We place reception robots in kindergartens and at events, where one member of staff often looks after the door and thirty children.
We need a floor-standing service robot with a touch screen for a face, on a friendly figure with two waving arms and two feet.

1. Volume: 200 a year.
2. It carries the monitor that we already buy: 23.8 inch touch, 560 x 330 x 48 mm, active area 527 x 296 mm, 4.6 kg, VESA 100 with M4 threads, 12 V, 20 W. The screen's middle is 700 to 900 mm above the floor, for children and seated adults.
3. At most 900 mm wide, 700 mm deep and 1,300 mm high, to pass doors and let staff see over it. At most 45 kg, for two people to lift.
4. It drives at 0.4 m/s or more on indoor floors, turns on the spot, and climbs and holds on dry ramps of 1:12.
5. Six hours on one charge at a mean draw of 55 W, from our chargers for packs of 25.2 V nominal, with three-pole GX16 plugs.
6. Children will handle it. It must take a pull of 100 N outward near an arm's tip, a step of 300 N on a foot, and a push of 100 N on the head from front, back or side. The push must not tip it, even with the wheels locked. The arms carry nothing.
7. It stops short of stairs, and when a foot touches someone. An adult can reach an emergency stop from every side.
8. Staff can roll it by hand when it is stopped or switched off. Battery and fuses are reached with the body's covers on. A wheel drive can be changed without taking body or head apart.
9. Cost: at most 4,000 dollars each for parts and assembly, and 40,000 dollars for all tooling.

## Design

**What children and ramps ask of it**

The push decides the base, the ramp decides the drive and the arm pull decides the shoulder. My mass budget is 35 kg, but the pieces add up to nearer 40 kg, so I use whichever is worse. On a 1:12 ramp, 40 kg needs 40 x 9.81 / 12 = 33 N, or 16 N from each of two tyres. For tipping, the lighter robot is worse.

**Two feet and one mast**

A single base plate would be simpler, but it would show in the 66 mm gap between the feet. Each foot therefore has its own 8 mm plate of 6061 aluminium. A bent 5052 leg with a welded rib rises from it, and a 6 mm hip plate joins the legs 240 mm up. The rib is there because the castors stand outside the legs and would splay them.

One 50 x 50 x 2 steel mast carries everything above but the battery. A 100 N push at 825 mm gives 47.5 N m at its cable port, the weakest section, or about 13 MPa. Room for cables sets the tube's size, not strength.

The neck is fixed. A turning neck would need a drive under an 11 kg head, and the robot can already turn on the spot.

**Keeping the tyres on the floor**

A two-wheeled balancer falls when its power is cut, so two driven wheels stand between four castors. Rigid wheels would lose the floor at a ramp's foot. With castors 225 mm ahead of the axle and 260 mm behind, the gap there is 225 / 12 x 260 / 485 = 10 mm. Each wheel therefore sits in a swing arm with 12 mm of travel each way.

The spring gives 17 N. It acts 233 mm from the pivot and the axle lies at 138 mm, so the tyre gets 29 N from it. The drive's own weight brings the tyre to 60 N. The pivot is 40 mm high and 138 mm behind the axle, so braking adds 40 / 138 = 0.29 of itself to the tyre's load and driving takes as much off. At a friction of 0.6 a tyre drives with 31 N and brakes with 44 N.

Grip asks 31 N x 0.075 m = 2.3 N m of a gearmotor rated at 7 N m. The 150 mm wheel at 60 rpm runs at 0.47 m/s. A spring-applied brake of 0.16 N m gives 8 N m through the 50:1 gearbox, against 1.2 N m on the ramp.

**Castors in the corners**

Swivel castors with 25 mm of trail could trail inward and shorten the tipping lever by that much. At 40 kg the forward limit would fall from 108 N to 96 N. Double-row omni wheels have no trail, so they stand in the feet's outer corners.

**An arm that gives way**

An arm screwed to a servo's horn would put the whole pull on its spline. Here the arm sits on its own 8 mm shaft in two flanged bearings, and the servo drives it through 1:1 spur gears. Pulling outward with 100 N bends the shaft with 20 N m at the outboard bearing, or about 400 MPa, which calls for hardened 42CrMo4, with a yield of 750 MPa or more. The bearings are 20 mm apart and take about 1,000 N each, of 1,370 N static.

Inside the flipper a 6 mm aluminium spar carries the pull, at about 85 MPa of some 190 MPa yield through its lower hub screws. The thin shell doesn't have to.

Raising a 0.5 kg arm takes about 0.2 N m of the servo's 0.7 N m. A friction clutch at the gear slips at 1.5 N m, about 8 N at the tip, so a child who moves the arm doesn't strip the servo.

**Large skins on a small tooling budget**

An injection mould for a head 766 mm wide and 613 mm high would use up the tooling aim alone. The large skins are vacuum-formed ABS, 2.5 to 3.5 mm thick. They must open toward their rims, so head and torso split into front and rear halves. Both feet share their forming tools, and so do both arms, which leaves eight tools. ABS strips behind the seams line up the halves.

Only the ears and the chest ring are moulded, as they need ducts, wells or seats that sheet can't give. Posts and bosses are printed. Frame parts are laser-cut and bent or milled, and need no moulds. Axles, pins and bearing housings are turned.

**Face, stairs and toes**

The monitor hangs on its VESA holes from a sheet pan, with its middle 817 mm high. Inside the head, just above the jaw, distance sensors tilted 40 degrees look out through holes and see the floor 265 mm ahead of the toe castors and 225 mm behind the heel castors. Two braking tyres give 88 N / 40 kg = 2.2 m/s², so the robot stops from 0.47 m/s in 50 mm plus the sensors' delay. I estimate 150 mm on wet tile. It reverses at 0.2 m/s.

A pressure-sensitive rubber ring round each sole hangs 11 mm over the floor at toe and heel. It rises to 14 mm along the flanks to pass a ramp's crest. The stop button sits behind the crown, 1,075 mm high, where a hand reaches it over the head. It cuts the drive by two separate channels.

**Power and wiring**

A 25.2 V, 15 Ah pack holds 378 Wh, or 6.9 hours at 55 W. It stands behind the mast, low down, and leaves through a rear hatch that also opens on the fuses. Head leads run up inside the mast and foot leads run beside the legs. Leads to removable covers have loops. A button on the back of the head is fed ahead of the main switch and opens both brakes while held.

Motors, servos, monitor, computer, camera, radar, castors and pack are bought.

**Building and servicing it**

Each drive is built as a unit and goes into its foot from below. The feet are joined by the hip plate, then the mast goes on. The loaded crossbar hangs on the mast, and the head on a post bolted to it, both in keyholes by started screws, which are tightened through the tubes' rear walls. Covers, arms and battery come last.

For a drive change, two people lay the robot on its back and take off a sole, held by four screws.

**Check against the brief**

- Volume: the processes suit 200 a year.
- Monitor: met, with its middle at 817 mm.
- Size: met, at 798 mm over the ears, 610 mm over the feet (650 mm once the toes grow) and 1,159 mm over the bow sign.
- Mass: met on paper at 35 to 40 kg; to be weighed.
- Speed and turning: met, at 0.47 m/s.
- Ramp: met when dry, with 31 N of grip for 16 N, and about 20 N at the ramp's foot, where the wheel hangs low and its spring is weak. At a friction of 0.3 nothing is left.
- Running time: 6.9 hours by calculation; to be tested with an aged pack. The charger's plug fits.
- Arm pull: shaft, bearings and spar hold by calculation, the bearings with the least reserve; the glued tip is to be tested.
- Step on a foot: to be tested on the bonded dome.
- Push on the head: missed. From level it tips forward at 108 N and sideways at 111 N if it weighs 40 kg, but at 95 and 97 N if it weighs 35 kg. Backward it takes 123 and 107 N. It also rocks onto the suspension's stops first, which lowers these limits, and nothing damps that. More castor load would mean less tyre grip. Before robot or forming tools are released, the feet must grow to set the toe castors 40 mm further forward and all four 40 mm further outward, which at 40 kg adds 392 N x 40 / 825 = 19 N to both limits, with ballast low in the feet for any weight short of that. At the crown, 1,127 mm up, that still gives only 392 x 267 / 1,127 = 93 N forward and 90 N backward, so the castors must go further out still unless the buyer names a lower height. A ramp's foot then takes 11 of the 12 mm of wheel travel, and the rocking has to be tested.
- Stairs and touch: missed at a stair beside the feet, where no sensor looks down, and where a child's leg meets a foot's rim, 8 mm outside the rubber ring, so that only a jolt or the wheel current stops the robot. The ring must move out past the rim; the rest is to be tested. A turn beside a stair can carry a castor over the edge, so before release each foot needs sensors that watch the floor as far out as the castors swing, and stop the turn. The head's sensors look down 18 mm inside the heel castors' tracks, and further inside once the castors move outward, so they must be aimed further out; ahead of the toe castors they then see 265 - 40 = 225 mm, still more than the 150 mm on wet tile. The model has none of these changes to the push, stair and touch protection yet: it still has the smaller feet with the castors further in, no ballast, no floor sensors in the feet, the head's sensors at their old aim and the ring inside the rim.
- Emergency stop: met, 1,075 mm high and at most 450 mm in from any side (490 mm once the toes grow).
- Rolling by hand: not shown. With a pack fitted the brakes open, but the supplier must first state the torque that turns the 50:1 gearbox backward; above 2.3 N m a tyre can slide instead. Without a pack the brakes stay shut and the robot must be slid.
- Service: met: the pack passes the hatch with 6 mm to spare, and eight screws free a drive. The domes are bonded and stay on.
- Cost: not costed; parts, assembly and ten tools must be priced before release. Formed skins, shared tools, laser-cut frames and bought drives serve it.

design.py (build123d, millimetres) builds the pieces and their assembly, and ends with product, the parts list, where each made piece names the folder of its shop programs. Its other words: bodies: what moves as one, the first standing still; joins: how the copies of a body hold; joints: a tree, each at 0 in the pose drawn; stops: copies that meet at the end of a range; couples: gears, screws, belts and cables; rolls: how it runs on the floor; springs: their two ends; cables: drawn only; order: each copy with the way it comes from, and how far; show: about six seconds of the product at work; along: threaded on before the wire is fixed; yearly: how many are made in a year; spec: the ratings, loads, sizes and flows of such a product; drives: what moves each axis; tools: tool points with their payload. Part 1 of 4:

FILE: design.py
"""Xiaoha screen-faced education and reception robot. It faces -y; its left side is +x."""

import functools
import math

from build123d import *


SIDES = {"left": 1, "right": -1}
BOND = 0.1  # bond line under glued posts and rings
DOME_BOND, DOME_SHIMS = 0.2, 1.5  # on and under the foot's posts; a dry fit picks 0 to 6 shim rings for each, to take up the dome's scatter
CLEAR = {3: 3.4, 4: 4.5, 5: 5.5, 6: 6.6, 8: 9}  # clearance holes
PITCH = {3: 0.5, 4: 0.7, 5: 0.8, 6: 1, 8: 1.25, 10: 1.5}
CLINCH = {3: (4.2, 6.3, 1.5), 4: (5.4, 7.9, 2), 5: (6.4, 8.7, 2), 6: (8.7, 11, 4)}  # clinch nuts: shank, body, height
GROMMET_HOLE = 30
GRIP = 0.02  # interference of pressed bearings and pins
DOWEL_D, DOWEL_L = 4, 12  # ISO 2338; a pair locates each bolted joint of the frame
DOWEL_TIGHT, DOWEL_FREE = DOWEL_D - GRIP, DOWEL_D + 0.03
DOWEL_SLOT = 6  # the second dowel of a pair enters a slot that points at the first

# Skin. Each shell is a fair surface steered by rows from its rim to its crown: (height over the rim,
# half width, low edge, high edge, widest line). The powers say how full its two halves are. Depths
WALL, FOOT_WALL, ARM_WALL, MOULDED_WALL = 3, 3.5, 2.5, 2.5
SEAM, ARM_SEAM = 1, 0.15  # gap between screwed halves; bond line between an arm's halves
LAP_W, LAP_T, LAP_GAP = 14, 2, 0.2  # a strip behind each screwed seam; its bond line on one shell and its play in the other
HEAD_Z, FACE_Y, BACK_Y = 825, -125, 160
HEAD_POWERS = (3, 3)
HEAD_RIM = (0, 383, 514, 1127, HEAD_Z)
HEAD_FRONT = (HEAD_RIM, (70, 380, 517, 1124, HEAD_Z), (116, 374, 518, 1123, HEAD_Z), (-FACE_Y, 368, 526, 1122, HEAD_Z), (-FACE_Y, 355, 539, 1111, HEAD_Z))
HEAD_REAR = (HEAD_RIM, (70, 380, 517, 1124, HEAD_Z), (142, 372, 510, 1108, HEAD_Z), (BACK_Y, 305, 555, 1050, HEAD_Z), (BACK_Y, 220, 650, 1000, HEAD_Z))
TORSO_POWERS, TORSO_TOP = (2.2, 2), 520
TORSO_RIM = ((0, 231, 165, 622, 345), (55, 229, 167, 616, 345))
TORSO_FRONT = (*TORSO_RIM, (130, 214, 176, 530, 342), (190, 125, 235, 425, 335), (190, 6, 324, 336, 330))
TORSO_REAR = (*TORSO_RIM, (112, 214, 175, 502, 342), (BACK_Y, 175, 195, 472, 338), (BACK_Y, 135, 212, 455, 335))
FOOT_POWERS, FOOT_X, FOOT_SEAM = (2.5, 2.8), 186, 52
FOOT_RIM = (0, 153, -275, 335, -70)
FOOT = (FOOT_RIM, (55, 151, -271, 331, -66), (132, 148, -213, 268, -25), (172, 95, -88, 108, 20), (172, 10, 15, 40, 28))
SOLE_DEPTH = 30
SOLE = (FOOT_RIM, (14, 152, -274, 334, -70), (SOLE_DEPTH, 148, -270, 331, -70), (SOLE_DEPTH, 134, -257, 320, -70))
ARM_POWERS, ARM_CENTRE, ARM_SPREAD = (2.1, 2.1), (278, 370), 29
ARM = ((0, 56, -131, 131, 0), (18, 55, -130, 130, 0), (36, 47, -111, 111, 0), (45, 22, -52, 52, 0), (45, 3, -7, 7, 0))
ANKLE, ANKLE_X = (62, 150, 25), 108  # the foot's opening for the leg
# The belly is cut away 2.5 clear of each foot, so that its shells slide off with feet and head in place: (x, depth)
BELLY_NOTCH = {TORSO_FRONT: ((55, 0), (59, 47), (68, 71), (82, 87), (100, 93), (134, 85), (161, 61), (184, 0)),
               TORSO_REAR: ((55, 0), (59, 47), (75, 99), (94, 116), (119, 117), (156, 90), (177, 48), (184, 0))}

# Face
FACE, FACE_T = (348, 279), 3  # half width, half height
SCREEN_Z, SCREEN = 817, (527, 296)  # 23.8-inch active area
BEZEL, DISPLAY = (570, 340, 9), (560, 330, 4)  # width, height, corner radius
DISPLAY_GAP = 1.2  # to the bezel
BEZEL_BREAK = 0.3  # chamfer on both front edges, where fingers run off the screen
DISPLAY_DEPTH, VESA = 48, 100  # VESA 100, M4
POCKET_Z, POCKET, HOOD_DEPTH = 1036, (186, 62), 52
WINDOW_T, POCKET_BEVEL = 1.5, 30  # the window lies at the foot of a bevel of so many degrees
CAMERA_Z, CAMERA, CAMERA_Y, LENSES = 1046, (156, 32, 36), -115, (-31, 13, 34)
CAMERA_HOLES, SHELF_HOLES = ((-15, 20), (15, 20)), (-12, 12)
MIC_Z, MIC_PORTS, MIC_BORE, MIC_WINDOW = 1089, (-54, -18, 18, 54), 1.5, (140, 21, 4)  # one even bore, 4 long, through face and gasket
BOW_AT, BOW_T = (-216, 1050), 3
BOW = (((-65, 37), (-90, 41), (-115, 42), (-131, 31), (-136, 9), (-130, -24), (-114, -56), (-93, -85), (-66, -103), (-39, -109), (-17, -103), (-11, -84), (-9, -56)),
       ((-9, -56), (22, -41), (51, -29)),
       ((51, -29), (77, -53), (98, -61), (115, -44), (130, -21), (135, 7), (127, 50), (110, 83), (86, 104), (64, 109), (43, 95), (29, 75)),
       ((29, 75), (15, 82), (1, 76)), ((1, 76), (-16, 80), (-33, 62)), ((-33, 62), (-55, 59), (-65, 37)))

# Ears and chest key
EAR_Y, EAR_X, EAR_TOP, EAR_BASE = 12, 399, 146, 200
EAR_DUCT, EAR_POSTS, EAR_SCREW_SEAT, EAR_GAP = 42, 46, 8.25, 0.8
EAR_CORNER, EAR_ROOT = MOULDED_WALL / 2, MOULDED_WALL / 4  # inside radii: between top and flank; at the roots of duct and screw wells
EAR_WINDOW = (-12, 36, 112)  # from y, to y, high
CHEST_DISC_T, GASKET_T, KEY_D = 3, 1, 82
CHEST_AT, CHEST_RING, CHEST_TOP, CHEST_DISC, CHEST_RISE, CHEST_HOLE = (121, 418), 134, 102, 90, 7, 50
CHEST_LIP, PINHOLE_AT, PINHOLE = 2, (-56, -4), 3

# Wheel drive, about the axle as the swing arm sees it: its y points forward
TRACK, WHEEL_D, WHEEL_W = 360, 150, 36
WHEEL_X, AXLE_Z = TRACK / 2, WHEEL_D / 2
FORK_T, FORK_HALF, FORK_TOP, FORK_SKIM = 5, 36, 58, 0.5  # swing arm, about the axle; its cheeks are skimmed after bending
PIVOT_Y, PIVOT_UP, PIVOT_D = -138, -35, 10  # low and far behind, so that braking adds 0.29 of itself to the tyre's load
DROOP, BUMP = 5, 5  # degrees: the wheel drops 12 and rises 12; the foot of a 1:12 ramp takes 10
# The spring gives 17 N, and with the drive's own weight 60 N on each tyre; the castors carry the other seven tenths of the robot.
SPRING_Y, SPRING_D, SPRING_WIRE, SPRING_COILS, SPRING_FITTED, SPRING_FREE = 95, 42, 2.25, 6, 54, 79  # wide, so that its end coil swings clear of the cap's sleeve
SPRING_SEAT, POST_SLOT = (SPRING_D + 1, 1.5), (30, 12)  # in the swing arm's bridge: diameter, depth; length, width
POST_D, POST_SHANK, CAP_T, CAP_SPIGOT = 16, 10, 4, 3
WHEEL_BEARING, WHEEL_BEARING_X = (12, 28, 8), 26  # 6001, and its inner face from the wheel's middle
HOUSING_D, HOUSING_FLANGE, HOUSING_T, HOUSING_PCD, GUARD_T = 36, 58, 4, 46, 3
AXLE_SEAT, AXLE_END = 15, 72
WHEEL_KEY, DRIVE_KEY, DRIVE_KEY_X = (5, 25, 3), (4, 20, 2.5), 57  # DIN 6885: width, length, depth in the shaft
GEARBOX, GEARBOX_PCD, GEARBOX_W, GEARBOX_FEET, GEAR_RATIO = 80, 94, 55, 5, 50
MOTOR_D, MOTOR_L, BRAKE_L, ENCODER_L = 57, 150, 30, 22
CIRCLIPS = {10: (9.6, 1.8, 3.3), 15: (14.3, 2.2, 3.6)}  # DIN 471: groove, ring width, lug

# Foot chassis; places are (outward from the foot's middle, y)
CASTOR_H, CASTOR_D, CASTOR_W, ROLLER_D = 70, 50, 27, 13  # omni wheels: they have no trail, and need no room to swivel
CASTOR_PLATE, CASTOR_HOLES = (56, 34, 4), [(x, y) for x in (-23, 23) for y in (-12, 12)]
CASTORS = {"toe": (36, -225), "heel": (62, 260)}  # in the foot's outer corners, for a push of 100 N on the head from any side
PLATE_T = 8
PLATE_TOP = CASTOR_H + PLATE_T
PLATE = ((-52, 82), (28, 82), (28, 197), (106, 197), (106, 226), (91, 278), (30, 278), (-30, 242), (-94, 242), (-122, 192), (-122, 86), (-102, 74), (-102, -132), (-98, -220), (-86, -232),
         (-10, -232), (6, -244), (68, -244), (98, -220), (98, -196), (24, -132), (-52, -132))
PLATE_WINDOWS = ((-64, -196, 24, 40), (-86, 140, 40, 70), (-48, 215, 44, 26))  # place, width, length
DOME_POSTS = {"Toe post A": (88, -206), "Toe post B": (-88, -206), "Heel post A": (96, 214), "Heel post B": (-96, 214)}
SOLE_SCREWS = [(s * x, y) for x, y in ((79, -222), (84, 232)) for s in (1, -1)]
SOLE_WINDOWS = ((-6, 11, 82, 178), (60, 0, 76, 92))  # wheel and gearbox drop through them: place, width, length
CASTOR_WINDOW = (41, CASTOR_D + 6, 14)
EDGE_GAP, EDGE_LEAD, EDGE_HOLE = 11, (-124, -70), 8  # round toe and heel the safety edge leaves less than a finger over the floor; its lead's way through the sole
EDGE_RISE = 3  # its lip rises so far midway between the castors, to pass the crest of a 1:12 ramp
SIDE_SONAR = (140, 96)  # y, z: it looks outward, where the heel swings in a turn
SOLE_STANDOFF = CASTOR_H - (FOOT_SEAM - SOLE_DEPTH + WALL)
BLOCK_SCREWS, BLOCK_DOWELS = ((0, -17), (0, 17)), ((-23, 0), (23, 0))
SPRING_FOOT, SPRING_FOOT_SCREWS = (40, 12, -60), ((-11, -51), (11, -51))  # about the spring post: width, from y, to y
LEG_X, LEG_T, LEG_FLANGE, LEG_TOP = 129, 6, 42, 240
LEG_BOLT_X, LEG_LOW_BOLTS, LEG_TOP_BOLTS = LEG_X - 30, (-68, -24, 24, 68), (-38, 38)
LEG_LOW_DOWELS, LEG_TOP_DOWELS = (-46, 46), (-20, 20)
RIB_T, RIB_GAP, RIB_SNIPE, LEG_WINDOW = 4, 0.25, 10, (26, 28, 100)  # the rib's root gap at each flange; a window's y, width and height
DRIVER_AT = (-86, 140)  # under the plate: driver, drive and castors all come off from below once the sole is off

# Torso frame
HIP_T, FLANGE_T, BAR_T = 6, 6, 4
HIP_TOP = LEG_TOP + HIP_T
MAST, MAST_WALL, MAST_TOP, CABLE_BORE = 50, 2, 534, 35
MAST_BOLTS, NECK_BOLTS = 84, 80  # squares: M8 at the foot, M6 at the neck
FLANGE_DOWELS = ((31, 31), (-31, -31))
NECK_Z, POST_TOP, NECK_NOTCH = MAST_TOP + FLANGE_T, 860, 64
TUBE_BOLT_X, KEY_HOLE, CROSSBAR_BOLTS, FRAME_BOLTS = 13, 10, (290, 445), (680, 835)
KEYHOLE_DROP = 10  # crossbar and head are hung in keyholes by their started screws
MAST_PORT_Z, POST_PORT_Z = 350, 620
SHEET = 2
BAR_Y, DECK_Y = -MAST / 2 - BAR_T, -MAST / 2 - SHEET  # front faces of the crossbar and of the head frame's back
CROSSBAR_PORTS, CROSSBAR_WINDOW = ((-62, 425), (62, 425)), (68, 325, 52, 70)
CHEST_POSTS = {"Chest post left": (88, 454), "Chest post right": (-88, 454), "Belly post left": (155, 286), "Belly post right": (-155, 286)}
BRACKET_H, BRACKET_FLANGE, BRACKET_HOLES, BRACKET_IN = 124, 27, (-50, 0, 50), 16
TAB_L, TAB_SCREW, TAB_PLAY = 32, 20, 3  # a tab slides so far each way on its bracket, to set the seam
TORSO_BRACKET, HEAD_BRACKET = (104, 338), (200, HEAD_Z)  # web's x, middle's z
BATTERY, BATTERY_Y, PAD_T, STRAP_W, STRAP_HOLES = (140, 72, 120), 95, 2, 30, 84
BUFFER, BUFFER_AT = (20, 30), (0, -18)  # on the hatch; it is pressed 1 and holds the pack against the tray's lip
HATCH_Z, HATCH, HATCH_OPENING = TORSO_BRACKET[1], (166, 208, 14), (146, 192, 6)
SWITCH_AT, CHARGE_AT = (30, 62), (-30, 62)  # above the pack, so that their terminals face free room
SONARS, SONAR_D = ((-170, 292), (-117, 300), (117, 300), (170, 292)), 18  # the inner two look straight back
HEAD_LAPS = {"Crown lap": ((-400, 400), (884, 1130)), "Jaw lap": ((36, 400), (510, 766))}  # from x to x, from z to z: between the notches
TORSO_LAPS = {"Collar lap": ((0, 240), (454, 516)), "Flank lap": ((0, 240), (244, 396)), "Belly lap": ((-50, 50), (160, 200))}

# Shoulder: w runs outward along its axis from the arm's root, v upward
SHOULDER_AT, SHOULDER_TILT, ARM_BACK, ARM_FORWARD = (223, 425), 12, 20, 45
SHOULDER_HOLE, FELT_T, FELT_W = 50, 6, -7
HUB_D, HUB_L, HUB_PCD, HUB_PILOT, SET_SCREW_W = 40, 20.5, 28, 12, -13
STOP_R, STOP_PIN, STOP_PIN_IN, STOP_PIN_OUT = 15.5, 5, 12, 8
SPAR_T, SPAR_W, SPAR_TOP, SPAR_KNEE, SPAR_BEND, SPAR_L = 6, 44, 20, -28, 25, 166  # it carries a pull of 100 N from the arm's tip to the hub
TONGUE, SHOE_AT = 20, -104
STOP_OFFSET = (ARM_FORWARD - ARM_BACK) / 2
BLOCK_OUT, BLOCK_IN, BLOCK_V, BLOCK_BOLTS = -23, -47, (-78, 24), (-14, -72)
SHOULDER_BEARING = (8, 22, 7)  # F608, flange 25 x 1.5
MODULE, TEETH, GEAR_W, GEAR_FACE, BACKLASH = 1.5, 24, 8, -63.5, 0.15
GEAR_CENTRES = MODULE * TEETH
CLUTCH_D, CLUTCH_SEAT, CLUTCH_FLATS, DISC_SPRING_H = 26, 10, 8.6, 1.2  # two disc springs, each pressed 0.15: 310 N, so that the clutch slips at 1.5 N m
SHAFT_ENDS, SHAFT_FLATS = (-89, -7), 7
SENSOR_STANDOFF, SENSOR_POSTS = 50, ((-18, 17), (18, 17))
SERVO, SERVO_EARS, HORN_PCD = (40.4, 20, 10.1), ((-5, 14.65), (5, 14.65), (-5, -34.85), (5, -34.85)), 14
SERVO_DEPTH, SERVO_BOOT, LEAD_WAY = 26.7, 4, 5  # the case below its ears; the boot of its lead, and the way for it in the block

# Head frame
FRAME_HALF, FRAME_FLANGE, FRAME_LIP, WING_X, WING_HALF = 250, 176, 29, 352, 58
BOSS_H, YOKE_T = 10, 5
INSIDE_Y = FACE_Y + FACE_T + WALL
FRAME_BOSSES = [(x, z) for x in (-230, -130, 130, 230) for z in (-FRAME_FLANGE - 17, FRAME_FLANGE + 17)]
FRAME_PORTS = ((-120, -110), (120, -110), (-120, 120))
FRAME_WINDOWS = ((-290, 8, 50, 70), (290, 8, 50, 70), (125, 110, 110, 80), (-122, 8, 70, 110), (122, -17, 64, 44), (0, 110, 90, 80), (-176, -128, 60, 56), (176, -128, 60, 56), (-200, 122, 60, 56),
                 (-72, -122, 46, 68), (72, -122, 46, 68))
CLIFF_X, CLIFF_Z, CLIFF_TILT, CLIFF_HOLES = 230, 665, 40, 21  # from under the jaw the sensors see the floor 265 ahead of the toe castors and 225 behind the heel castors
CLIFF_BRACKET, CLIFF_PORT = (32, 87, 26), 22  # width, drop, slope; the beam's hole in the shell
SPEAKER, SPEAKER_HOLES = (56, 66, 48), 44
STOP_Z, STOP_BOSS, STOP_BOSS_H, STOP_HOLE, STOP_TRAVEL = 1075, 40, 2, 22.5, 5  # a 22 mm push button behind the crown, in reach from all sides
RELEASE_AT, RELEASE_D, RELEASE_TRAVEL = (100, 960), 19, 2.5  # held down, this button opens both brakes; it lies under the thumb of whoever pushes
FAN_Z, FAN_HOLES, VENT = 905, 71.5, 4
VENTS = [(0, FAN_Z + 8 * k, round(2 * math.sqrt(38**2 - (8 * k) ** 2))) for k in range(-4, 5)] + [(x, z, 70) for x in (-82, 0, 82) for z in (700, 710, 720, 730)]

# Boards: size, mounting holes, and where each keyed socket stands
PCB_T, SOCKET_H, BOARD_STANDOFF, LONG_STANDOFF = 1.6, 6, 8, 60
BOARDS = {
    "Power board": ((150, 110), [(x, y) for x in (-70, 70) for y in (-50, 29)],
                    {"battery": (-50, -44), "switch": (-14, -44), "charge": (-65, -30), "stop": (68, -35), "head": (68, -18), "motion": (68, 8), "left wheel": (-68, 10), "right wheel": (-68, -8)}),
    "Motion board": ((110, 80), [(x, y) for x in (-50, 50) for y in (-35, 35)],
                     {"power": (-49, -8), "head": (-49, 16), "left bus": (-10, -34), "right bus": (-32, -34), "left servo": (38, 34), "right servo": (-38, 34), "left angle": (23, 34), "right angle": (-23, 34),
                      "key": (0, 34), "radar": (-16, 18), "sonar 1": (12, -34), "sonar 2": (32, -34), "sonar 3": (49, -12), "sonar 4": (49, 12)}),
    "Wheel driver": ((100, 68), [(x, y) for x in (-45, 45) for y in (-29, 29)],
                     {"power": (-23, 27), "bus": (24, 27), "motor": (-24, -28), "brake": (0, -28), "encoder": (22, -28), "cliff": (45, 14), "sonar": (45, 0), "edge": (45, -13)}),
    "Angle board": ((44, 34), [(x, y - 7) for x, y in SENSOR_POSTS], {"lead": (0, 11)}),
    "Key board": ((KEY_D, KEY_D), [], {"lead": (0, -11)}),
    "Audio board": ((96, 70), [(x, y) for x in (-43, 43) for y in (-30, 30)],
                    {"neck power": (26, -28), "neck data": (0, -29), "display": (-26, -28), "computer": (42, -10), "signals": (42, 12), "fan": (0, 29), "left speaker": (-22, 29), "right speaker": (22, 29)}),
    "Microphone board": ((136, 18), [], {"lead": (0, 0)}),
    "Computer": ((102, 146), [(x, y) for x in (-46, 46) for y in (-68, 68)], {}),
    "Radar": ((72, 24), [(-32, 0), (32, 0)], {"lead": (18, 0)}),
}
POWER_AT = (0, 425)  # behind the mast: its fuses and plugs face the hatch
RADAR_AT = (0, 290)  # it looks ahead through the belly
MOTION_AT, AUDIO_AT, COMPUTER_AT = (82, 345), (122, 800), (-122, 825)

X, Y, Z = Vector(1, 0, 0), Vector(0, 1, 0), Vector(0, 0, 1)
BASE = (Align.CENTER, Align.CENTER, Align.MIN)


def frame(origin, z_dir, x_dir=None):
    return Location(Plane(origin, x_dir, z_dir))


def polar(diameter, count, start=0):
    return [(diameter / 2 * math.cos(a := math.radians(start + 360 * k / count)), diameter / 2 * math.sin(a)) for k in range(count)]


def square(side):
    return [(x * side / 2, y * side / 2) for x in (-1, 1) for y in (-1, 1)]


FRONT, REAR = frame((0, 0, 0), -Y, X), frame((0, 0, 0), Y, -X)  # a shell's own y is the product's height
FLIP = Rot(0, 180, 0)


def shoulder_frame(s):
    tilt = math.radians(SHOULDER_TILT)
    return frame((s * SHOULDER_AT[0], 0, SHOULDER_AT[1]), (s * math.cos(tilt), 0, math.sin(tilt)), s * Y)


def arm_frame(s):
    spread = math.radians(ARM_SPREAD)
    return frame((s * ARM_CENTRE[0], 0, ARM_CENTRE[1]), (s * math.cos(spread), 0, math.sin(spread)), s * Y)


ARM_ROOT = (arm_frame(1) * FLIP).inverse() * shoulder_frame(1)  # as the inner half sees it


def swung(y, z, angle):
    """A point of the swing arm, about the axle, after the arm has turned on its pivot."""
    point = Vector(0, y - PIVOT_Y, z - PIVOT_UP).rotate(Axis.X, angle)
    return point.Y + PIVOT_Y, point.Z + PIVOT_UP


def stop_height(z, edge, angle):
    """Height at which the arm's bridge, at z, crosses the spring post's edge after turning."""
    y0, z0 = swung(SPRING_Y, z, angle)
    return AXLE_Z + z0 + (SPRING_Y + edge - y0) * math.tan(math.radians(angle))


SEAT_FLOOR = FORK_TOP - SPRING_SEAT[1]
DROOP_Z = round(stop_height(FORK_TOP - FORK_T, math.sqrt((POST_D - 1) ** 2 - POST_SLOT[1] ** 2) / 2, -DROOP), 1)  # the shoulder bears beside the slot
BUMP_Z = round(stop_height(SEAT_FLOOR, POST_D / 2 - 0.5, BUMP), 1)
CAP_Z = AXLE_Z + SEAT_FLOOR + SPRING_FITTED
CLIFF_SCREWS = polar(CLIFF_HOLES, 2)
CLIFF_RUN, CLIFF_FALL = polar(2 * CLIFF_BRACKET[2], 1, CLIFF_TILT)[0]
CLIFF_KEEL = (SHEET / 2 + CLIFF_RUN, -CLIFF_BRACKET[1] - CLIFF_FALL)  # y, z: where the bracket's two slopes meet
CLIFF_SEATS = [Pos(0, *CLIFF_KEEL) * Rot(way * CLIFF_TILT, 0, 0) * Pos(0, way * CLIFF_BRACKET[2] / 2, -SHEET / 2) * FLIP for way in (-1, 1)]  # looking ahead, and behind


def cliff_frame(s):
    """A cliff bracket's place on the head frame's back."""
    return Pos(s * CLIFF_X, -MAST / 2, CLIFF_Z)


# Shapes that several pieces share


def blend(rows, t):
    while len(rows) > 1:
        rows = [[p + (q - p) * t for p, q in zip(a, b)] for a, b in zip(rows, rows[1:])]
    return rows[0]


def rim_point(row, powers, turn):
    height, half, low, high, mid = row
    c, s = math.cos(turn), math.sin(turn)
    r = (abs(c) ** powers[s > 0] + abs(s) ** powers[s > 0]) ** (-1 / powers[s > 0])
    return Vector(half * r * c, mid + (high - mid if s > 0 else mid - low) * r * s, height)


TURNS = [math.tau * (k + 0.5) / 64 for k in range(64)]


def ring(points):
    return Wire([Edge.make_spline(points, periodic=True, parameters=list(range(len(points) + 1)))])


def section(rows, powers, t, wall):
    """Points round the skin at t between rim (0) and crown (1), moved in by wall."""
    here, below, above = (blend(rows, t + d) for d in (0, -1e-4, 1e-4))
    points = []
    for turn in TURNS:
        along = rim_point(here, powers, turn + 1e-4) - rim_point(here, powers, turn - 1e-4)
        up = rim_point(above, powers, turn) - rim_point(below, powers, turn)
        point = rim_point(here, powers, turn) - along.cross(up).normalized() * wall
        points.append(Vector(point.X, point.Y, {0: 0, 1: here[0] - wall}.get(t, point.Z)))
    return points


@functools.cache
def dome(rows, powers, wall=0):
    """The solid under a skin, or with wall the room inside it; the rim lies on z = 0."""
    return Solid.make_loft([ring(section(rows, powers, k / 16, wall)) for k in range(17)])


def on_skin(rows, powers, x, y, z=0, way=Z):
    """The place on a shell that lies along way from a point inside, with z along the outward normal."""
    point, normal = max(dome(rows, powers).find_intersection_points(Axis((x, y, z), way)), key=lambda hit: hit[0].dot(way))
    return frame(point, normal, Y.cross(normal))


def cliff_ports(rows, half, seat):
    """Where the beams of a pair of cliff sensors leave a head shell."""
    beams = [Plane(half.inverse() * cliff_frame(s) * seat) for s in (1, -1)]
    return [on_skin(rows, HEAD_POWERS, *beam.origin, beam.z_dir) for beam in beams]


CHEST = on_skin(TORSO_FRONT, TORSO_POWERS, *CHEST_AT)
SONAR_SEATS = [on_skin(TORSO_REAR, TORSO_POWERS, *spot) for spot in SONARS]
SIDE_SEATS = {s: on_skin(FOOT, FOOT_POWERS, 0, SIDE_SONAR[0], SIDE_SONAR[1] - FOOT_SEAM, s * X) for s in (1, -1)}
FRONT_PORTS, REAR_PORTS = cliff_ports(HEAD_FRONT, FRONT, CLIFF_SEATS[0]), cliff_ports(HEAD_REAR, REAR, CLIFF_SEATS[1])
STOP_SEAT = on_skin(HEAD_REAR, HEAD_POWERS, 0, STOP_Z) * Pos(0, 0, STOP_BOSS_H)


def face_outline(grow=0, z=0):
    return ring([rim_point((z, FACE[0] + grow, -FACE[1] - grow, FACE[1] + grow, 0), HEAD_POWERS, turn) for turn in TURNS])


def face_rebate(wall=0):
    """The seat of the face panel, with sides at 45 degrees and an eased lip."""
    floor, grow = -FACE_Y - FACE_T - wall, 0.5 + wall * math.tan(math.pi / 8)
    return Solid.make_loft([Pos(0, HEAD_Z) * face_outline(grow + out, floor + up) for out, up in ((0, 0), (2, 2), (6, FACE_T + 1))], ruled=True)


def head_front_room():
    return dome(HEAD_FRONT, HEAD_POWERS, WALL) - face_rebate(WALL)


def arm_inner_room(wall=ARM_WALL):
    return dome(ARM, ARM_POWERS, wall).split(Plane(ARM_ROOT).offset(wall))


def holes(spots, d, plane=Plane.XY, depth=None):
    with Locations(plane), Locations(*spots):
        Hole(d / 2, depth)


def tapped(spots, d, depth, plane):
    """Blind threads, with two pitches of core hole beyond them."""
    holes(spots, d, plane, depth)
    holes(spots, d - PITCH[d], plane, depth + 2 * PITCH[d])


def rod(d, z0, z1, spots=((0, 0),), mode=Mode.ADD):
    with Locations(*[(x, y, min(z0, z1)) for x, y in spots]):
        Cylinder(d / 2, abs(z1 - z0), align=BASE, mode=mode)


def block(xs, ys, zs, mode=Mode.ADD):
    with Locations((sum(xs) / 2, sum(ys) / 2, sum(zs) / 2)):
        Box(*(abs(b - a) for a, b in (xs, ys, zs)), mode=mode)


def outline(corners, radius, plane=Plane.XY):
    with BuildSketch(plane) as sketch:
        Polygon(*corners, align=None)
        if radius:
            fillet(sketch.vertices(), radius)
    return sketch.sketch


def rounded(size, plane=Plane.XY, grow=0):
    with BuildSketch(plane) as sketch:
        RectangleRounded(size[0] + 2 * grow, size[1] + 2 * grow, size[2] + grow)
    return sketch.sketch


def slot(length, width, plane=Plane.XY):
    with BuildSketch(plane) as sketch:
        SlotOverall(length, width)
    return sketch.sketch


def level(x, y, z=0):
    return Plane((x, y, z))


def mirrored(half):
    return [*half, *[(-x, y) for x, y in half[::-1]]]


def bent(plane, t, *corners, radius=None):
    """Section of a sheet whose middle runs through corners; the inside radius is t unless given."""
    points = [Vector(p) for p in corners]
    ways = [(b - a).normalized() for a, b in zip(points, points[1:])]
    lefts = [Z.cross(way) * t / 2 for way in ways]
    offsets = [lefts[0], *((a + b) / (1 + math.cos(math.radians(a.get_angle(b)))) for a, b in zip(lefts, lefts[1:])), lefts[-1]]
    with BuildSketch(plane) as sketch:
        Polygon(*[tuple(p + o)[:2] for p, o in zip(points, offsets)], *[tuple(p - o)[:2] for p, o in zip(points, offsets)][::-1], align=None)
        for k in range(1, len(ways)):
            for side in (1, -1):
                inside = side * ways[k - 1].cross(ways[k]).Z > 0
                fillet(sketch.vertices().sort_by_distance(points[k] + offsets[k] * side)[0], (radius or t) + (0 if inside else t))
    return sketch.sketch


def lathe(profile, mode=Mode.ADD):
    """Revolves (diameter, z) points about z."""
    revolve(outline([(d / 2, z) for d, z in profile], 0, Plane.XZ), Axis.Z, mode=mode)


# Formed shells


def seam_notches():
    """Both head shells are notched for the mast and for the ears' ducts: (x, y, across, along)."""
    return [(0, HEAD_RIM[2], NECK_NOTCH, 30), *[(s * HEAD_RIM[1], HEAD_Z, 30, EAR_WINDOW[2]) for s in (1, -1)]]


def notch_head(ear_depth):
    for (x, y, across, along), depth in zip(seam_notches(), (NECK_NOTCH / 2, ear_depth, ear_depth)):
        block((x - across / 2, x + across / 2), (y - along / 2, y + along / 2), (-1, depth), Mode.SUBTRACT)


def make_head_front_shell():
    with BuildPart() as shell:
        add(dome(HEAD_FRONT, HEAD_POWERS))
        add([face_rebate(), head_front_room()], mode=Mode.SUBTRACT)
        extrude(rounded(DISPLAY, level(0, SCREEN_Z, -FACE_Y), DISPLAY_GAP + 0.3), -10, mode=Mode.SUBTRACT)
        extrude(slot(POCKET[0] + 5, POCKET[1] + 5, level(0, POCKET_Z, -FACE_Y)), -10, mode=Mode.SUBTRACT)
        extrude(rounded(MIC_WINDOW, level(0, MIC_Z, -FACE_Y)), -10, mode=Mode.SUBTRACT)
        for seat in FRONT_PORTS:
            holes([(0, 0)], CLIFF_PORT, Plane(seat), 8)
        notch_head(-EAR_WINDOW[0])
    return shell.part


def bracket_screws(bracket):
    return [(s * (bracket[0] - BRACKET_IN), bracket[1] + z) for s in (1, -1) for z in BRACKET_HOLES]


FAN_SCREWS = [(x, FAN_Z + z) for x, z in square(FAN_HOLES)]


def head_rear_body(wall):
    """The back of the head with a flat boss for the stop button."""
    top = STOP_BOSS / 2 - wall * math.tan(math.pi / 12)
    with BuildPart() as body:
        add(dome(HEAD_REAR, HEAD_POWERS, wall))
        with Locations(STOP_SEAT * Pos(0, 0, -wall - 8)):
            Cone(top + 14, top, 8, align=BASE)
    return body.part


def make_head_rear_shell():
    with BuildPart() as shell:
        add(head_rear_body(0))
        add(head_rear_body(WALL), mode=Mode.SUBTRACT)
        holes([(0, 0)], STOP_HOLE, Plane(STOP_SEAT), 8)
        split(bisect_by=level(0, 0, SEAM))
        with BuildSketch(level(0, 0, BACK_Y)):
            for x, z, length in VENTS:
                with Locations((x, z)):
                    SlotOverall(length, VENT)
        extrude(amount=-10, mode=Mode.SUBTRACT)
        holes(bracket_screws(HEAD_BRACKET) + FAN_SCREWS, CLEAR[4], level(0, 0, BACK_Y), 10)
        holes([RELEASE_AT], RELEASE_D + 0.2, level(0, 0, BACK_Y), 10)
        for seat in REAR_PORTS:
            holes([(0, 0)], CLIFF_PORT, Plane(seat), 8)
        notch_head(EAR_WINDOW[1])
    return shell.part


def belly_notch(rows, s):
    """Seen from below, in x and the shell's depth; it runs out past the rim."""
    points = [(s * x, depth) for x, depth in BELLY_NOTCH[rows]]
    with BuildSketch() as notch:
        with BuildLine():
            Spline(*points)
            Polyline(points[-1], (points[-1][0], -16), (points[0][0], -16), points[0])
        make_face()
    return notch.sketch


SHOULDER_SEATS = [FRONT.inverse() * shoulder_frame(s) for s in (1, -1)]


def torso_half(rows):
    with BuildPart() as shell:
        add(dome(rows, TORSO_POWERS))
        add(dome(rows, TORSO_POWERS, WALL), mode=Mode.SUBTRACT)
        split(bisect_by=Plane.XZ.offset(-TORSO_TOP))
        for s, seat in zip((1, -1), SHOULDER_SEATS):
            extrude(Plane.XZ * belly_notch(rows, s), LEG_TOP, dir=Y, mode=Mode.SUBTRACT)
            holes([(0, 0)], SHOULDER_HOLE, Plane(seat), 15)
    return shell.part


def make_torso_front_shell():
    with BuildPart() as shell:
        add(torso_half(TORSO_FRONT))
        holes([(0, 0)], CHEST_HOLE, Plane(CHEST), 12)
    return shell.part


def make_torso_rear_shell():
    with BuildPart() as shell:
        add(torso_half(TORSO_REAR))
        split(bisect_by=level(0, 0, SEAM))
        extrude(rounded(HATCH_OPENING, level(0, HATCH_Z, BACK_Y + 1)), -10, mode=Mode.SUBTRACT)
        holes(bracket_screws(TORSO_BRACKET), CLEAR[4], level(0, 0, BACK_Y), 10)
        for seat in SONAR_SEATS:
            holes([(0, 0)], SONAR_D, Plane(seat), 8)
    return shell.part


def ankle_outline(s):
    return rounded(ANKLE, level(s * (ANKLE_X - FOOT_X), 0))


def foot_dome(s):
    with BuildPart() as shell:
        add(dome(FOOT, FOOT_POWERS))
        add(dome(FOOT, FOOT_POWERS, FOOT_WALL), mode=Mode.SUBTRACT)
        extrude(ankle_outline(s), 200, dir=Z, mode=Mode.SUBTRACT)
        holes([(0, 0)], SONAR_D, Plane(SIDE_SEATS[s]), 8)
    return shell.part


def make_left_foot_dome():
    return foot_dome(1)


def make_right_foot_dome():
    return foot_dome(-1)


def sole_windows(s):
    """For the drive and the castors; a sole is formed upside down."""
    return [*[rounded((width, length, 8), level(-s * x, y)) for x, y, width, length in SOLE_WINDOWS], *[rounded(CASTOR_WINDOW, level(-s * x, y)) for x, y in CASTORS.values()]]


def sole(s):
    with BuildPart() as shell:
        add(dome(SOLE, FOOT_POWERS))
        add(dome(SOLE, FOOT_POWERS, WALL), mode=Mode.SUBTRACT)
        split(bisect_by=level(0, 0, SEAM))
        for window in sole_windows(s):
            extrude(window, SOLE_DEPTH + 1, mode=Mode.SUBTRACT)
        holes(SOLE_SCREWS, CLEAR[4])
        holes([(-s * EDGE_LEAD[0], EDGE_LEAD[1])], EDGE_HOLE)
    return shell.part


def make_left_sole():
    return sole(1)


def make_right_sole():
    return sole(-1)


def make_arm_outer_half():
    with BuildPart() as half:
        add(dome(ARM, ARM_POWERS))
        add(dome(ARM, ARM_POWERS, ARM_WALL), mode=Mode.SUBTRACT)
        split(bisect_by=level(0, 0, ARM_SEAM))
    return half.part


HUB_SCREWS = polar(HUB_PCD, 4, 45)


def make_arm_inner_half():
    with BuildPart() as half:
        add(arm_inner_room(0))
        add(arm_inner_room(), mode=Mode.SUBTRACT)
        holes([(0, 0)], HUB_PILOT, Plane(ARM_ROOT), 5)
        holes(HUB_SCREWS, CLEAR[4], Plane(ARM_ROOT), 5)
    return half.part


# Printed and moulded pieces


def bonded_post(room, r=7, pad=14):
    """A post for an M4 insert; it flares into a ball that meets the shell squarely all round. A straight-edge across the flats clocks a pair."""
    reach = max(point.Z for point, _ in room.find_intersection_points(Axis.Z))
    flare = pad * math.sqrt(0.5)
    with BuildPart() as post:
        with BuildSketch(Plane.XZ):
            with BuildLine():
                Polyline((0, reach + pad), (0, 0), (r, 0), (r, reach + r - 2 * flare), (flare, reach - flare))
                ThreePointArc((flare, reach - flare), (pad, reach), (0, reach + pad))
            make_face()
        revolve(axis=Axis.Z)
        add(room, mode=Mode.INTERSECT)
        rod(5, 0, 10, mode=Mode.SUBTRACT)
        extrude(outline([(r - 1, 0), (r + 1, 0), (r + 1, 8), (r - 1, 6)], 0, Plane.YZ), r, both=True, mode=Mode.SUBTRACT)
    return post.part


def make_dome_post(name):
    return bonded_post(Pos(*(-v for v in DOME_POSTS[name]), FOOT_SEAM - PLATE_TOP - DOME_SHIMS) * dome(FOOT, FOOT_POWERS, FOOT_WALL + DOME_BOND))


def make_chest_post(name):
    return bonded_post(Pos(*(-v for v in CHEST_POSTS[name]), BAR_Y) * dome(TORSO_FRONT, TORSO_POWERS, WALL + BOND))


BLADE = Plane((0, SPAR_KNEE, ARM_WALL + SPAR_T / 2), X, Z.rotate(Axis.X, -SPAR_BEND))  # the middle of the spar below its knee, as the shoulder sees it


def make_spar_shoe():
    """Fills the arm's tip, bonded to both halves."""
    with BuildPart() as shoe:
        add(dome(ARM, ARM_POWERS, ARM_WALL + BOND))
        split(bisect_by=Plane.XZ.offset(-SHOE_AT))
        mirror(about=Plane.XY)
        extrude(offset(shoe.faces().sort_by(Axis.Y)[-1], -1.5, mode=Mode.PRIVATE), 30, dir=-Y, mode=Mode.INTERSECT)  # blunts the edge
        half, end = SPAR_T / 2 + 0.3, -SPAR_L - 1
        side = Plane(arm_frame(1).inverse() * shoulder_frame(1) * BLADE.location * Plane.YZ.location)
        extrude(outline([(0, -half), (0, half), (end, half), (end - half, 0), (end, -half)], 0, side), TONGUE / 2 + 0.4, both=True, mode=Mode.SUBTRACT)
    return shoe.part


def make_frame_boss():
    with BuildPart() as boss:
        lathe([(5, 0), (12, 0), (12, BOSS_H - 7), (22, BOSS_H - 2), (22, BOSS_H), (5, BOSS_H)])
    return boss.part


def ear_frame(s):
    return frame((s * EAR_X, EAR_Y, HEAD_Z), s * X, s * Y)


def ear_body(wall):
    top, base = EAR_TOP / 2 - wall / 2, EAR_BASE / 2 - wall
    with BuildPart() as body:
        with BuildSketch(Plane.XZ):
            with BuildLine():
                Polyline((base, -44), (base, -70), (0, -70), (0, -wall), (top, -wall), (top + 12, -wall - 11))
                TangentArc((top + 12, -wall - 11), (base, -44), tangent=(12, -11))
            make_face()
        revolve(axis=Axis.Z)
    return body.part


@functools.cache
def ear_seat():
    """The head's side under an ear, with a gap; alike above and below, so that one ear serves both sides."""
    halves = [ear_frame(1).inverse() * half * dome(rows, HEAD_POWERS) for half, rows in ((FRONT, HEAD_FRONT), (REAR, HEAD_REAR))]

    @functools.cache
    def height(x, y):
        return max(point.Z for s in (1, -1) for point, _ in halves[x > -EAR_Y].find_intersection_points(Axis((x, s * y, 0), Z))) + EAR_GAP

    grid = range(-110, 111, 22)
    return Solid.extrude(Face.make_surface_from_array_of_points([[(x, y, height(x, abs(y))) for y in grid] for x in grid]), (0, 0, -70))


EAR_SCREWS, EAR_FOOT = [(0, -EAR_POSTS), (0, EAR_POSTS)], WING_X - EAR_X


def cone(d0, d1, z0, z1, spots=((0, 0),), mode=Mode.ADD):
    with Locations(*[(x, y, z0) for x, y in spots]):
        Cone(d0 / 2, d1 / 2, z1 - z0, align=BASE, mode=mode)


@functools.cache
def make_ear():
    """A moulded cap with the speaker's duct and two screw wells; its rim follows the head."""
    head_at = EAR_FOOT + EAR_SCREW_SEAT
    with BuildPart() as cap:
        add(ear_body(0))
        add([ear_body(MOULDED_WALL), ear_seat()], mode=Mode.SUBTRACT)
        cone(EAR_DUCT - 0.8, EAR_DUCT, EAR_FOOT, -MOULDED_WALL)
        cone(EAR_DUCT - 3.4, EAR_DUCT - 4.2, EAR_FOOT, -MOULDED_WALL, mode=Mode.SUBTRACT)
        cone(12.6, 13.6, EAR_FOOT, -MOULDED_WALL, EAR_SCREWS)
        *roots, corner = cap.edges().filter_by(GeomType.CIRCLE).group_by(Axis.Z)[-2].sort_by(SortBy.RADIUS)
        fillet(roots, EAR_ROOT)
        fillet(corner, EAR_CORNER)
        holes([*polar(11, 6), *polar(22, 12), *polar(32, 18)], 3)  # sound holes
        cone(9, 9.8, head_at, 0, EAR_SCREWS, Mode.SUBTRACT)
        cone(CLEAR[4], 9, head_at - 2.25, head_at, EAR_SCREWS, Mode.SUBTRACT)
        cone(CLEAR[4] + 0.2, CLEAR[4], EAR_FOOT, head_at - 2.25, EAR_SCREWS, Mode.SUBTRACT)
    return cap.part


DISC_SEAT, CHEST_CREST = CHEST_RISE - CHEST_DISC_T, CHEST_RISE + CHEST_LIP
KEY_FLOOR = DISC_SEAT - PCB_T - 0.4  # of the recess for the key board
SPRUE_AT, SPRUE_HOLE = (0, -36), 6  # the sprue is drilled out under the disc


def chest_ring_room():
    """The hollow back of the ring, with the torso that it sits on."""
    floor, roof = KEY_FLOOR - MOULDED_WALL, CHEST_CREST - MOULDED_WALL
    with BuildPart() as room:
        lathe([(0, floor), (KEY_D + 4, floor), (CHEST_DISC + 4, DISC_SEAT - MOULDED_WALL), (CHEST_DISC + 6, roof - 1), (CHEST_TOP - 2, roof), (CHEST_RING - 5.5, -5), (CHEST_RING - 5, -30), (0, -30)])
        add(CHEST.inverse() * dome(TORSO_FRONT, TORSO_POWERS, -BOND))
    return room.part


def chest_ring_moulding():
    with BuildPart() as moulding:
        lathe([(0, KEY_FLOOR), (KEY_D + 1, KEY_FLOOR), (KEY_D + 1.4, DISC_SEAT), (CHEST_DISC + 0.4, DISC_SEAT), (CHEST_DISC + 1, CHEST_RISE), (CHEST_TOP - 4, CHEST_CREST),
               (CHEST_TOP, CHEST_CREST), (CHEST_RING, -4), (CHEST_RING + 0.5, -18), (0, -18)])
        add(chest_ring_room(), mode=Mode.SUBTRACT)
        cone(CHEST_HOLE - 0.8, CHEST_HOLE - 0.4, -6, KEY_FLOOR - 1)  # spigot in the shell
        cone(CHEST_HOLE - 4.2, CHEST_HOLE - 4.6, -6, DISC_SEAT, mode=Mode.SUBTRACT)
    return moulding.part


def make_chest_ring():
    with BuildPart() as chest_ring:
        add(chest_ring_moulding())
        holes([SPRUE_AT], SPRUE_HOLE)
        holes([PINHOLE_AT], PINHOLE)
    return chest_ring.part


SHELF_TOP = CAMERA_Z - CAMERA[1] / 2 - POCKET_Z
SHELF_SCREWS = [(x, SHELF_TOP - 16) for x in SHELF_HOLES]


def make_sensor_hood():
    """The black pocket over the screen; z = 0 is the back of the face panel."""
    with BuildPart() as hood:
        extrude(slot(POCKET[0] + 4, POCKET[1] + 4), -HOOD_DEPTH)
        extrude(slot(POCKET[0] + 14, POCKET[1] + 14, level(0, 0, -WALL)), -1)
        add(Solid.make_loft([slot(POCKET[0] + g, POCKET[1] + g, level(0, 0, z)).wire() for g, z in ((14, -WALL - 1), (4, -WALL - 7))], ruled=True))
        extrude(slot(POCKET[0] - 2, POCKET[1] - 2), 3 - HOOD_DEPTH, mode=Mode.SUBTRACT)
        holes(SHELF_SCREWS, CLEAR[3])
        holes([(-50, CAMERA_Z - POCKET_Z)], 18)  # passes the camera's plug
    return hood.part


# Flat pieces


def make_face_panel():
    with BuildPart() as panel:
        extrude(Face(face_outline()), FACE_T, dir=Z)
        extrude(rounded(BEZEL, level(0, SCREEN_Z - HEAD_Z), 0.3), FACE_T, mode=Mode.SUBTRACT)
        extrude(slot(POCKET[0] + 0.6, POCKET[1] + 0.6, level(0, POCKET_Z - HEAD_Z)), FACE_T, mode=Mode.SUBTRACT)
        extrude(slot(POCKET[0] + 0.6, POCKET[1] + 0.6, level(0, POCKET_Z - HEAD_Z, WINDOW_T)), FACE_T, taper=POCKET_BEVEL - 90, mode=Mode.SUBTRACT)
        holes([(x, MIC_Z - HEAD_Z) for x in MIC_PORTS], MIC_BORE)
    return panel.part


def make_bezel():
    with BuildPart() as bezel:
        extrude(rounded(BEZEL), FACE_T)
        extrude(rounded(DISPLAY, grow=DISPLAY_GAP), FACE_T, mode=Mode.SUBTRACT)
        chamfer(bezel.edges().group_by(Axis.Z)[-1], BEZEL_BREAK)
    return bezel.part


def make_sensor_window():
    with BuildPart() as window:
        extrude(slot(*POCKET), WINDOW_T)
    return window.part


def make_bow_sign():
    with BuildPart() as bow:
        with BuildSketch():
            with BuildLine():
                for curve in BOW:
                    ThreePointArc(*curve) if len(curve) == 3 else Spline(*curve)
            make_face()
        extrude(amount=BOW_T, dir=Z)
    return bow.part


def make_chest_disc():
    with BuildPart() as disc:
        rod(CHEST_DISC, 0, CHEST_DISC_T)
    return disc.part


def make_microphone_gasket():
    with BuildPart() as gasket:
        extrude(rounded((*BOARDS["Microphone board"][0], 3), grow=-1), GASKET_T)
        holes([(x, 0) for x in MIC_PORTS], MIC_BORE)
    return gasket.part


def make_felt_ring():
    with BuildPart() as felt:
        rod(SHOULDER_HOLE - 0.6, 0, FELT_T)
        holes([(0, 0)], HUB_D)
    return felt.part


def make_battery_pad():
    """Lines the hoop and takes up the pack's tolerance."""
    with BuildPart() as pad:
        extrude(rounded((100, STRAP_W - 2, 4)), PAD_T)
    return pad.part


def make_hatch():
    ear_x = TORSO_BRACKET[0] - BRACKET_IN
    with BuildPart() as hatch:
        extrude(rounded(HATCH), SHEET)
        extrude(slot(2 * ear_x + 20, 20), SHEET)
        holes([(-ear_x, 0), (ear_x, 0), BUFFER_AT], CLEAR[4])
        holes([SWITCH_AT], 23)
        holes([CHARGE_AT], 16.2)  # GX16
    return hatch.part


def about(centre, spots):
    return [(centre[0] + x, centre[1] + y) for x, y in spots]


def under_leg(ys):
    return [(LEG_BOLT_X - FOOT_X, y) for y in ys]


PIVOT_AT, POST_AT = (WHEEL_X - FOOT_X, -PIVOT_Y), (WHEEL_X - FOOT_X, -SPRING_Y)
PLATE_HOLES = {4: list(DOME_POSTS.values()), 6: under_leg(LEG_LOW_BOLTS)}  # by screw
PLATE_TAPS = {3: about(DRIVER_AT, [(y, x) for x, y in BOARDS["Wheel driver"][1]]),
              4: SOLE_SCREWS + [spot for at in CASTORS.values() for spot in about(at, CASTOR_HOLES)],
              5: about(PIVOT_AT, BLOCK_SCREWS) + about(POST_AT, SPRING_FOOT_SCREWS)}
PLATE_DOWELS = under_leg(LEG_LOW_DOWELS) + about(PIVOT_AT, BLOCK_DOWELS)


def make_foot_plate():
    """Open round wheel, motor and spring, so that the drive drops out downward; the right foot takes it turned over."""
    with BuildPart() as plate:
        extrude(outline(PLATE, 6), PLATE_T, dir=Z)
        for x, y, width, length in PLATE_WINDOWS:
            extrude(rounded((width, length, 10), level(x, y)), PLATE_T, mode=Mode.SUBTRACT)
        for d, spots in PLATE_HOLES.items():
            holes(spots, CLEAR[d])
        for d, spots in PLATE_TAPS.items():
            holes(spots, d)
        holes(PLATE_DOWELS, DOWEL_TIGHT)
    return plate.part


def make_spring_foot():
    """Carries the spring post, and is screwed to the foot plate from below."""
    width, tip, root = SPRING_FOOT
    with BuildPart() as tongue:
        extrude(outline(mirrored([(width / 2, root), (width / 2, root / 2), (tip, tip)]), 6), PLATE_T, dir=Z)
        holes([(0, 0)], CLEAR[6])
        holes(SPRING_FOOT_SCREWS, CLEAR[5])
    return tongue.part


def dowel_slot(pair=FLANGE_DOWELS):
    return slot(DOWEL_SLOT, DOWEL_FREE, Plane(pair[1], Vector(pair[0]) - Vector(pair[1]), Z))


HIP_BOLTS = [(s * LEG_BOLT_X, y) for s in (1, -1) for y in LEG_TOP_BOLTS]
HIP_DOWELS = [FLANGE_DOWELS, *[[(s * LEG_BOLT_X, y) for y in LEG_TOP_DOWELS] for s in (1, -1)]]  # in pairs: the mast's, and each leg's
STRAP_SCREWS = [(s * STRAP_HOLES, BATTERY_Y) for s in (1, -1)]

def make_hip_plate():
    with BuildPart() as plate:
        extrude(outline(mirrored([(LEG_X, -56), (LEG_X, 56), (97, 88), (97, 112), (72, 132)]), 8), HIP_T, dir=Z)
        extrude(rounded((116, 46, 12), level(0, BATTERY_Y)), HIP_T, mode=Mode.SUBTRACT)
        holes(HIP_BOLTS, CLEAR[6])
        holes(square(MAST_BOLTS), CLEAR[8])
        holes(STRAP_SCREWS, 4)
        for pair in HIP_DOWELS:
            holes(pair[:1], DOWEL_FREE)
            extrude(dowel_slot(pair), HIP_T, mode=Mode.SUBTRACT)
        holes([(0, 0)], CABLE_BORE)
    return plate.part


def flange(bolts, hole, dowel, pins=FLANGE_DOWELS):
    with BuildPart() as plate:
        extrude(rounded((bolts + 24, bolts + 24, 12)), FLANGE_T)
        holes(polar(bolts + 48, 4), 60)
        holes(square(bolts), hole)
        holes(pins, dowel)
        holes([(0, 0)], CABLE_BORE)
    return plate.part


def make_mast_foot():
    return flange(MAST_BOLTS, CLEAR[8], DOWEL_TIGHT)


def make_neck_flange():
    return flange(NECK_BOLTS, 6, DOWEL_TIGHT)


def make_head_flange():
    with BuildPart() as plate:
        add(flange(NECK_BOLTS, CLEAR[6], DOWEL_FREE, FLANGE_DOWELS[:1]))
        extrude(dowel_slot(), FLANGE_T, mode=Mode.SUBTRACT)
    return plate.part


def make_head_yoke():
    """Spreads the post's four screws over the head frame and the display's mount."""
    with BuildPart() as yoke:
        extrude(outline(mirrored([(28, -152), (64, -78), (64, 64)]), 10), YOKE_T, dir=Z)
        for y, size in ((-30, (64, 56, 14)), (-95, (34, 40, 12))):
            extrude(rounded(size, level(0, y)), YOKE_T, mode=Mode.SUBTRACT)
        holes(square(VESA), CLEAR[4])
        holes(about_screen(tube_bolts(FRAME_BOLTS)), CLINCH[5][0])
    return yoke.part


def make_clutch_washer():
    with BuildPart() as washer:
        with BuildSketch() as bore:
            Circle(CLUTCH_SEAT / 2 + 0.1)
            Rectangle(CLUTCH_FLATS + 0.2, CLUTCH_D, mode=Mode.INTERSECT)
        extrude(amount=SHEET)
        keyed = washer.part
        rod(CLUTCH_D, 0, SHEET)
        add(keyed, mode=Mode.SUBTRACT)
    return washer.part


# Tubes

MAST_BASE, POST_BASE = HIP_TOP + FLANGE_T, NECK_Z + FLANGE_T
TUBES = {"Mast": (MAST_TOP - MAST_BASE, [z - MAST_BASE for z in CROSSBAR_BOLTS], (-1, MAST_PORT_Z - MAST_BASE)),
         "Head post": (POST_TOP - POST_BASE, [z - POST_BASE for z in FRAME_BOLTS], (1, POST_PORT_Z - POST_BASE))}  # length, bolt heights, (side, height) of the cable port


def tube_bolts(heights):
    return [(s * TUBE_BOLT_X, z) for s in (1, -1) for z in heights]


def keyholes(heights):
    """On a tube's front wall."""
    with BuildSketch(Plane.XZ.offset(MAST / 2)) as sketch:
        for x, z in tube_bolts(heights):
            SlotCenterPoint((x, z + KEYHOLE_DROP / 2), (x, z), CLEAR[5])
            with Locations((x, z + KEYHOLE_DROP)):
                Circle(KEY_HOLE / 2)
    return sketch.sketch


def tube(length, bolts, port):
    with BuildPart() as part:
        extrude(rounded((MAST, MAST, 2 * MAST_WALL)), length)
        extrude(rounded((MAST, MAST, 2 * MAST_WALL), grow=-MAST_WALL), length, mode=Mode.SUBTRACT)
        extrude(keyholes(bolts), MAST_WALL + 1, dir=Y, mode=Mode.SUBTRACT)
        holes(tube_bolts(bolts), KEY_HOLE, Plane.XZ.offset(-MAST / 2), 5)  # the key passes the rear wall
        holes([(0, port[1])], GROMMET_HOLE, Plane.XZ.offset(-port[0] * MAST / 2), 5)
    return part.part


def make_mast():
    return tube(*TUBES["Mast"])


def make_head_post():
    return tube(*TUBES["Head post"])


# Bent pieces

HOUSING_SCREWS, GEARBOX_BOLTS = polar(HOUSING_PCD, 4), polar(GEARBOX_PCD, 4, 45)


def bent_fork(seat):
    """The swing arm as it leaves the brake."""
    mid, top, edge = FORK_HALF + FORK_SKIM - FORK_T / 2, FORK_TOP - FORK_T / 2, FORK_TOP - 2 * FORK_T - 2
    nose, near, far = PIVOT_Y - 12, SPRING_Y - 29, SPRING_Y + 25
    cheek = [(nose, PIVOT_UP + 11), (nose, PIVOT_UP - 11), (-46, -42), (46, -42), (70, 33), (far, 33), (far, 70), (near, 70), (near, edge), (-46, edge), (-58, -20)]
    with BuildPart() as fork:
        extrude(bent(Plane.XZ, FORK_T, (-mid, -50), (-mid, top), (mid, top), (mid, -50)), 160, both=True)
        extrude(outline(cheek, 0, Plane.YZ), FORK_HALF + 1, both=True, mode=Mode.INTERSECT)
        fillet(fork.edges().filter_by(Axis.X).filter_by_position(Axis.Z, -50, edge - 5), 8)
        holes([(0, 0)], seat, Plane.YZ)
        extrude(slot(*POST_SLOT, level(0, SPRING_Y, FORK_TOP).rotated((0, 0, 90))), -FORK_T, mode=Mode.SUBTRACT)
    return fork.part


def make_swing_arm():
    """A fork over the wheel, about the axle; both cheeks have all holes, so that it serves either foot.
    The cheeks are faced and their seats bored in line, so that both bearings and the gearbox stand square on one axis."""
    with BuildPart() as arm:
        add(bent_fork(HOUSING_D))
        block((-FORK_HALF, FORK_HALF), (-160, 160), (-70, 70), Mode.INTERSECT)
        rod(SPRING_SEAT[0], SEAT_FLOOR, FORK_TOP, [(0, SPRING_Y)], Mode.SUBTRACT)
        holes([(PIVOT_Y, PIVOT_UP)], PIVOT_D, Plane.YZ)
        holes(HOUSING_SCREWS, 4, Plane.YZ)
        holes(GEARBOX_BOLTS, 5, Plane.YZ)
    return arm.part


def make_cliff_bracket():
    """Hangs from the head frame and tilts one cliff sensor ahead and one behind."""
    (width, drop, _), mid = CLIFF_BRACKET, SHEET / 2
    with BuildPart() as bracket:
        extrude(bent(Plane.YZ, SHEET, (mid, 8), (mid, -drop), CLIFF_KEEL, (mid + 2 * CLIFF_RUN, -drop)), width / 2, both=True)
        holes(CLIFF_SCREWS, CLEAR[3], Plane.XZ)
        for seat in CLIFF_SEATS:
            holes(CLIFF_SCREWS, CLINCH[3][0], Plane(seat), 3)
    return bracket.part


def make_arm_spar():
    """Runs from the hub to the arm's tip, so that the thin shell carries no bending."""
    mid, tip = BLADE.origin.Z, BLADE.from_local_coords((0, -SPAR_L))
    with BuildPart() as spar:
        extrude(bent(Plane.YZ, SPAR_T, (SPAR_TOP, mid), (SPAR_KNEE, mid), (tip.Y, tip.Z), radius=1.5 * SPAR_T), SPAR_W / 2, both=True)
        for s in (1, -1):
            taper = [(SPAR_W / 2, -14), (TONGUE / 2, 24 - SPAR_L), (TONGUE / 2, -1 - SPAR_L), (SPAR_W, -1 - SPAR_L), (SPAR_W, -14)]
            extrude(outline([(s * x, y) for x, y in taper], 0, BLADE), SPAR_T, both=True, mode=Mode.SUBTRACT)
        fillet(spar.edges().filter_by(Axis.Z).group_by(Axis.Y)[-1], 10)
        holes(HUB_SCREWS, CLEAR[4])
    return spar.part


LEG_H = LEG_TOP - PLATE_TOP


def on_leg(ys):
    return [(LEG_BOLT_X - LEG_X, y) for y in ys]


def make_leg():
    """A channel that rises from the foot plate through the ankle; x = 0 is the web's outer face."""
    mid = LEG_T / 2
    with BuildPart() as leg:
        extrude(bent(Plane.XZ, LEG_T, (-LEG_FLANGE, mid), (-mid, mid), (-mid, LEG_H - mid), (-LEG_FLANGE, LEG_H - mid), radius=1.5 * LEG_T), 90, both=True)
        extrude(outline(mirrored([(80, -1), (80, 40), (51, 96), (51, LEG_H + 1)]), 0, Plane.YZ), 50, both=True, mode=Mode.INTERSECT)
        for s in (1, -1):
            extrude(rounded((*LEG_WINDOW[1:], 10), Plane((0, s * LEG_WINDOW[0], LEG_H / 2), Y, X)), -LEG_T, mode=Mode.SUBTRACT)
        holes(on_leg(LEG_LOW_BOLTS), CLINCH[6][0], depth=10)
        holes(on_leg(LEG_TOP_BOLTS), CLINCH[6][0], level(0, 0, LEG_H), 10)
        holes(on_leg(LEG_LOW_DOWELS[:1]), DOWEL_FREE, depth=10)
        extrude(dowel_slot(on_leg(LEG_LOW_DOWELS)), LEG_T, mode=Mode.SUBTRACT)
        holes(on_leg(LEG_TOP_DOWELS), DOWEL_TIGHT, level(0, 0, LEG_H), 10)
    return leg.part


def make_leg_rib():
    """Welded into the leg's channel: the castors stand far outside the leg, and would splay it."""
    web, half = -LEG_T, LEG_H / 2 - LEG_T - RIB_GAP
    with BuildPart() as rib:
        extrude(outline(mirrored([(half, -LEG_FLANGE), (half, web - RIB_SNIPE), (half - RIB_SNIPE, web)]), 1), RIB_T, dir=Z)
    return rib.part


def block_bolts(s):
    spots = [(shoulder_frame(s) * Pos(0, v, (BLOCK_IN + BLOCK_OUT) / 2)).position for v in BLOCK_BOLTS]
    return [(p.X, p.Z) for p in spots]


def board_screws(board, centre):
    return about(centre, BOARDS[board][1])


def bracket_feet(bracket):
    return [(s * (bracket[0] + BRACKET_IN - SHEET), bracket[1] + z) for s in (1, -1) for z in BRACKET_HOLES[::2]]


CROSSBAR_TAPS = board_screws("Power board", POWER_AT) + board_screws("Motion board", MOTION_AT) + board_screws("Radar", RADAR_AT)
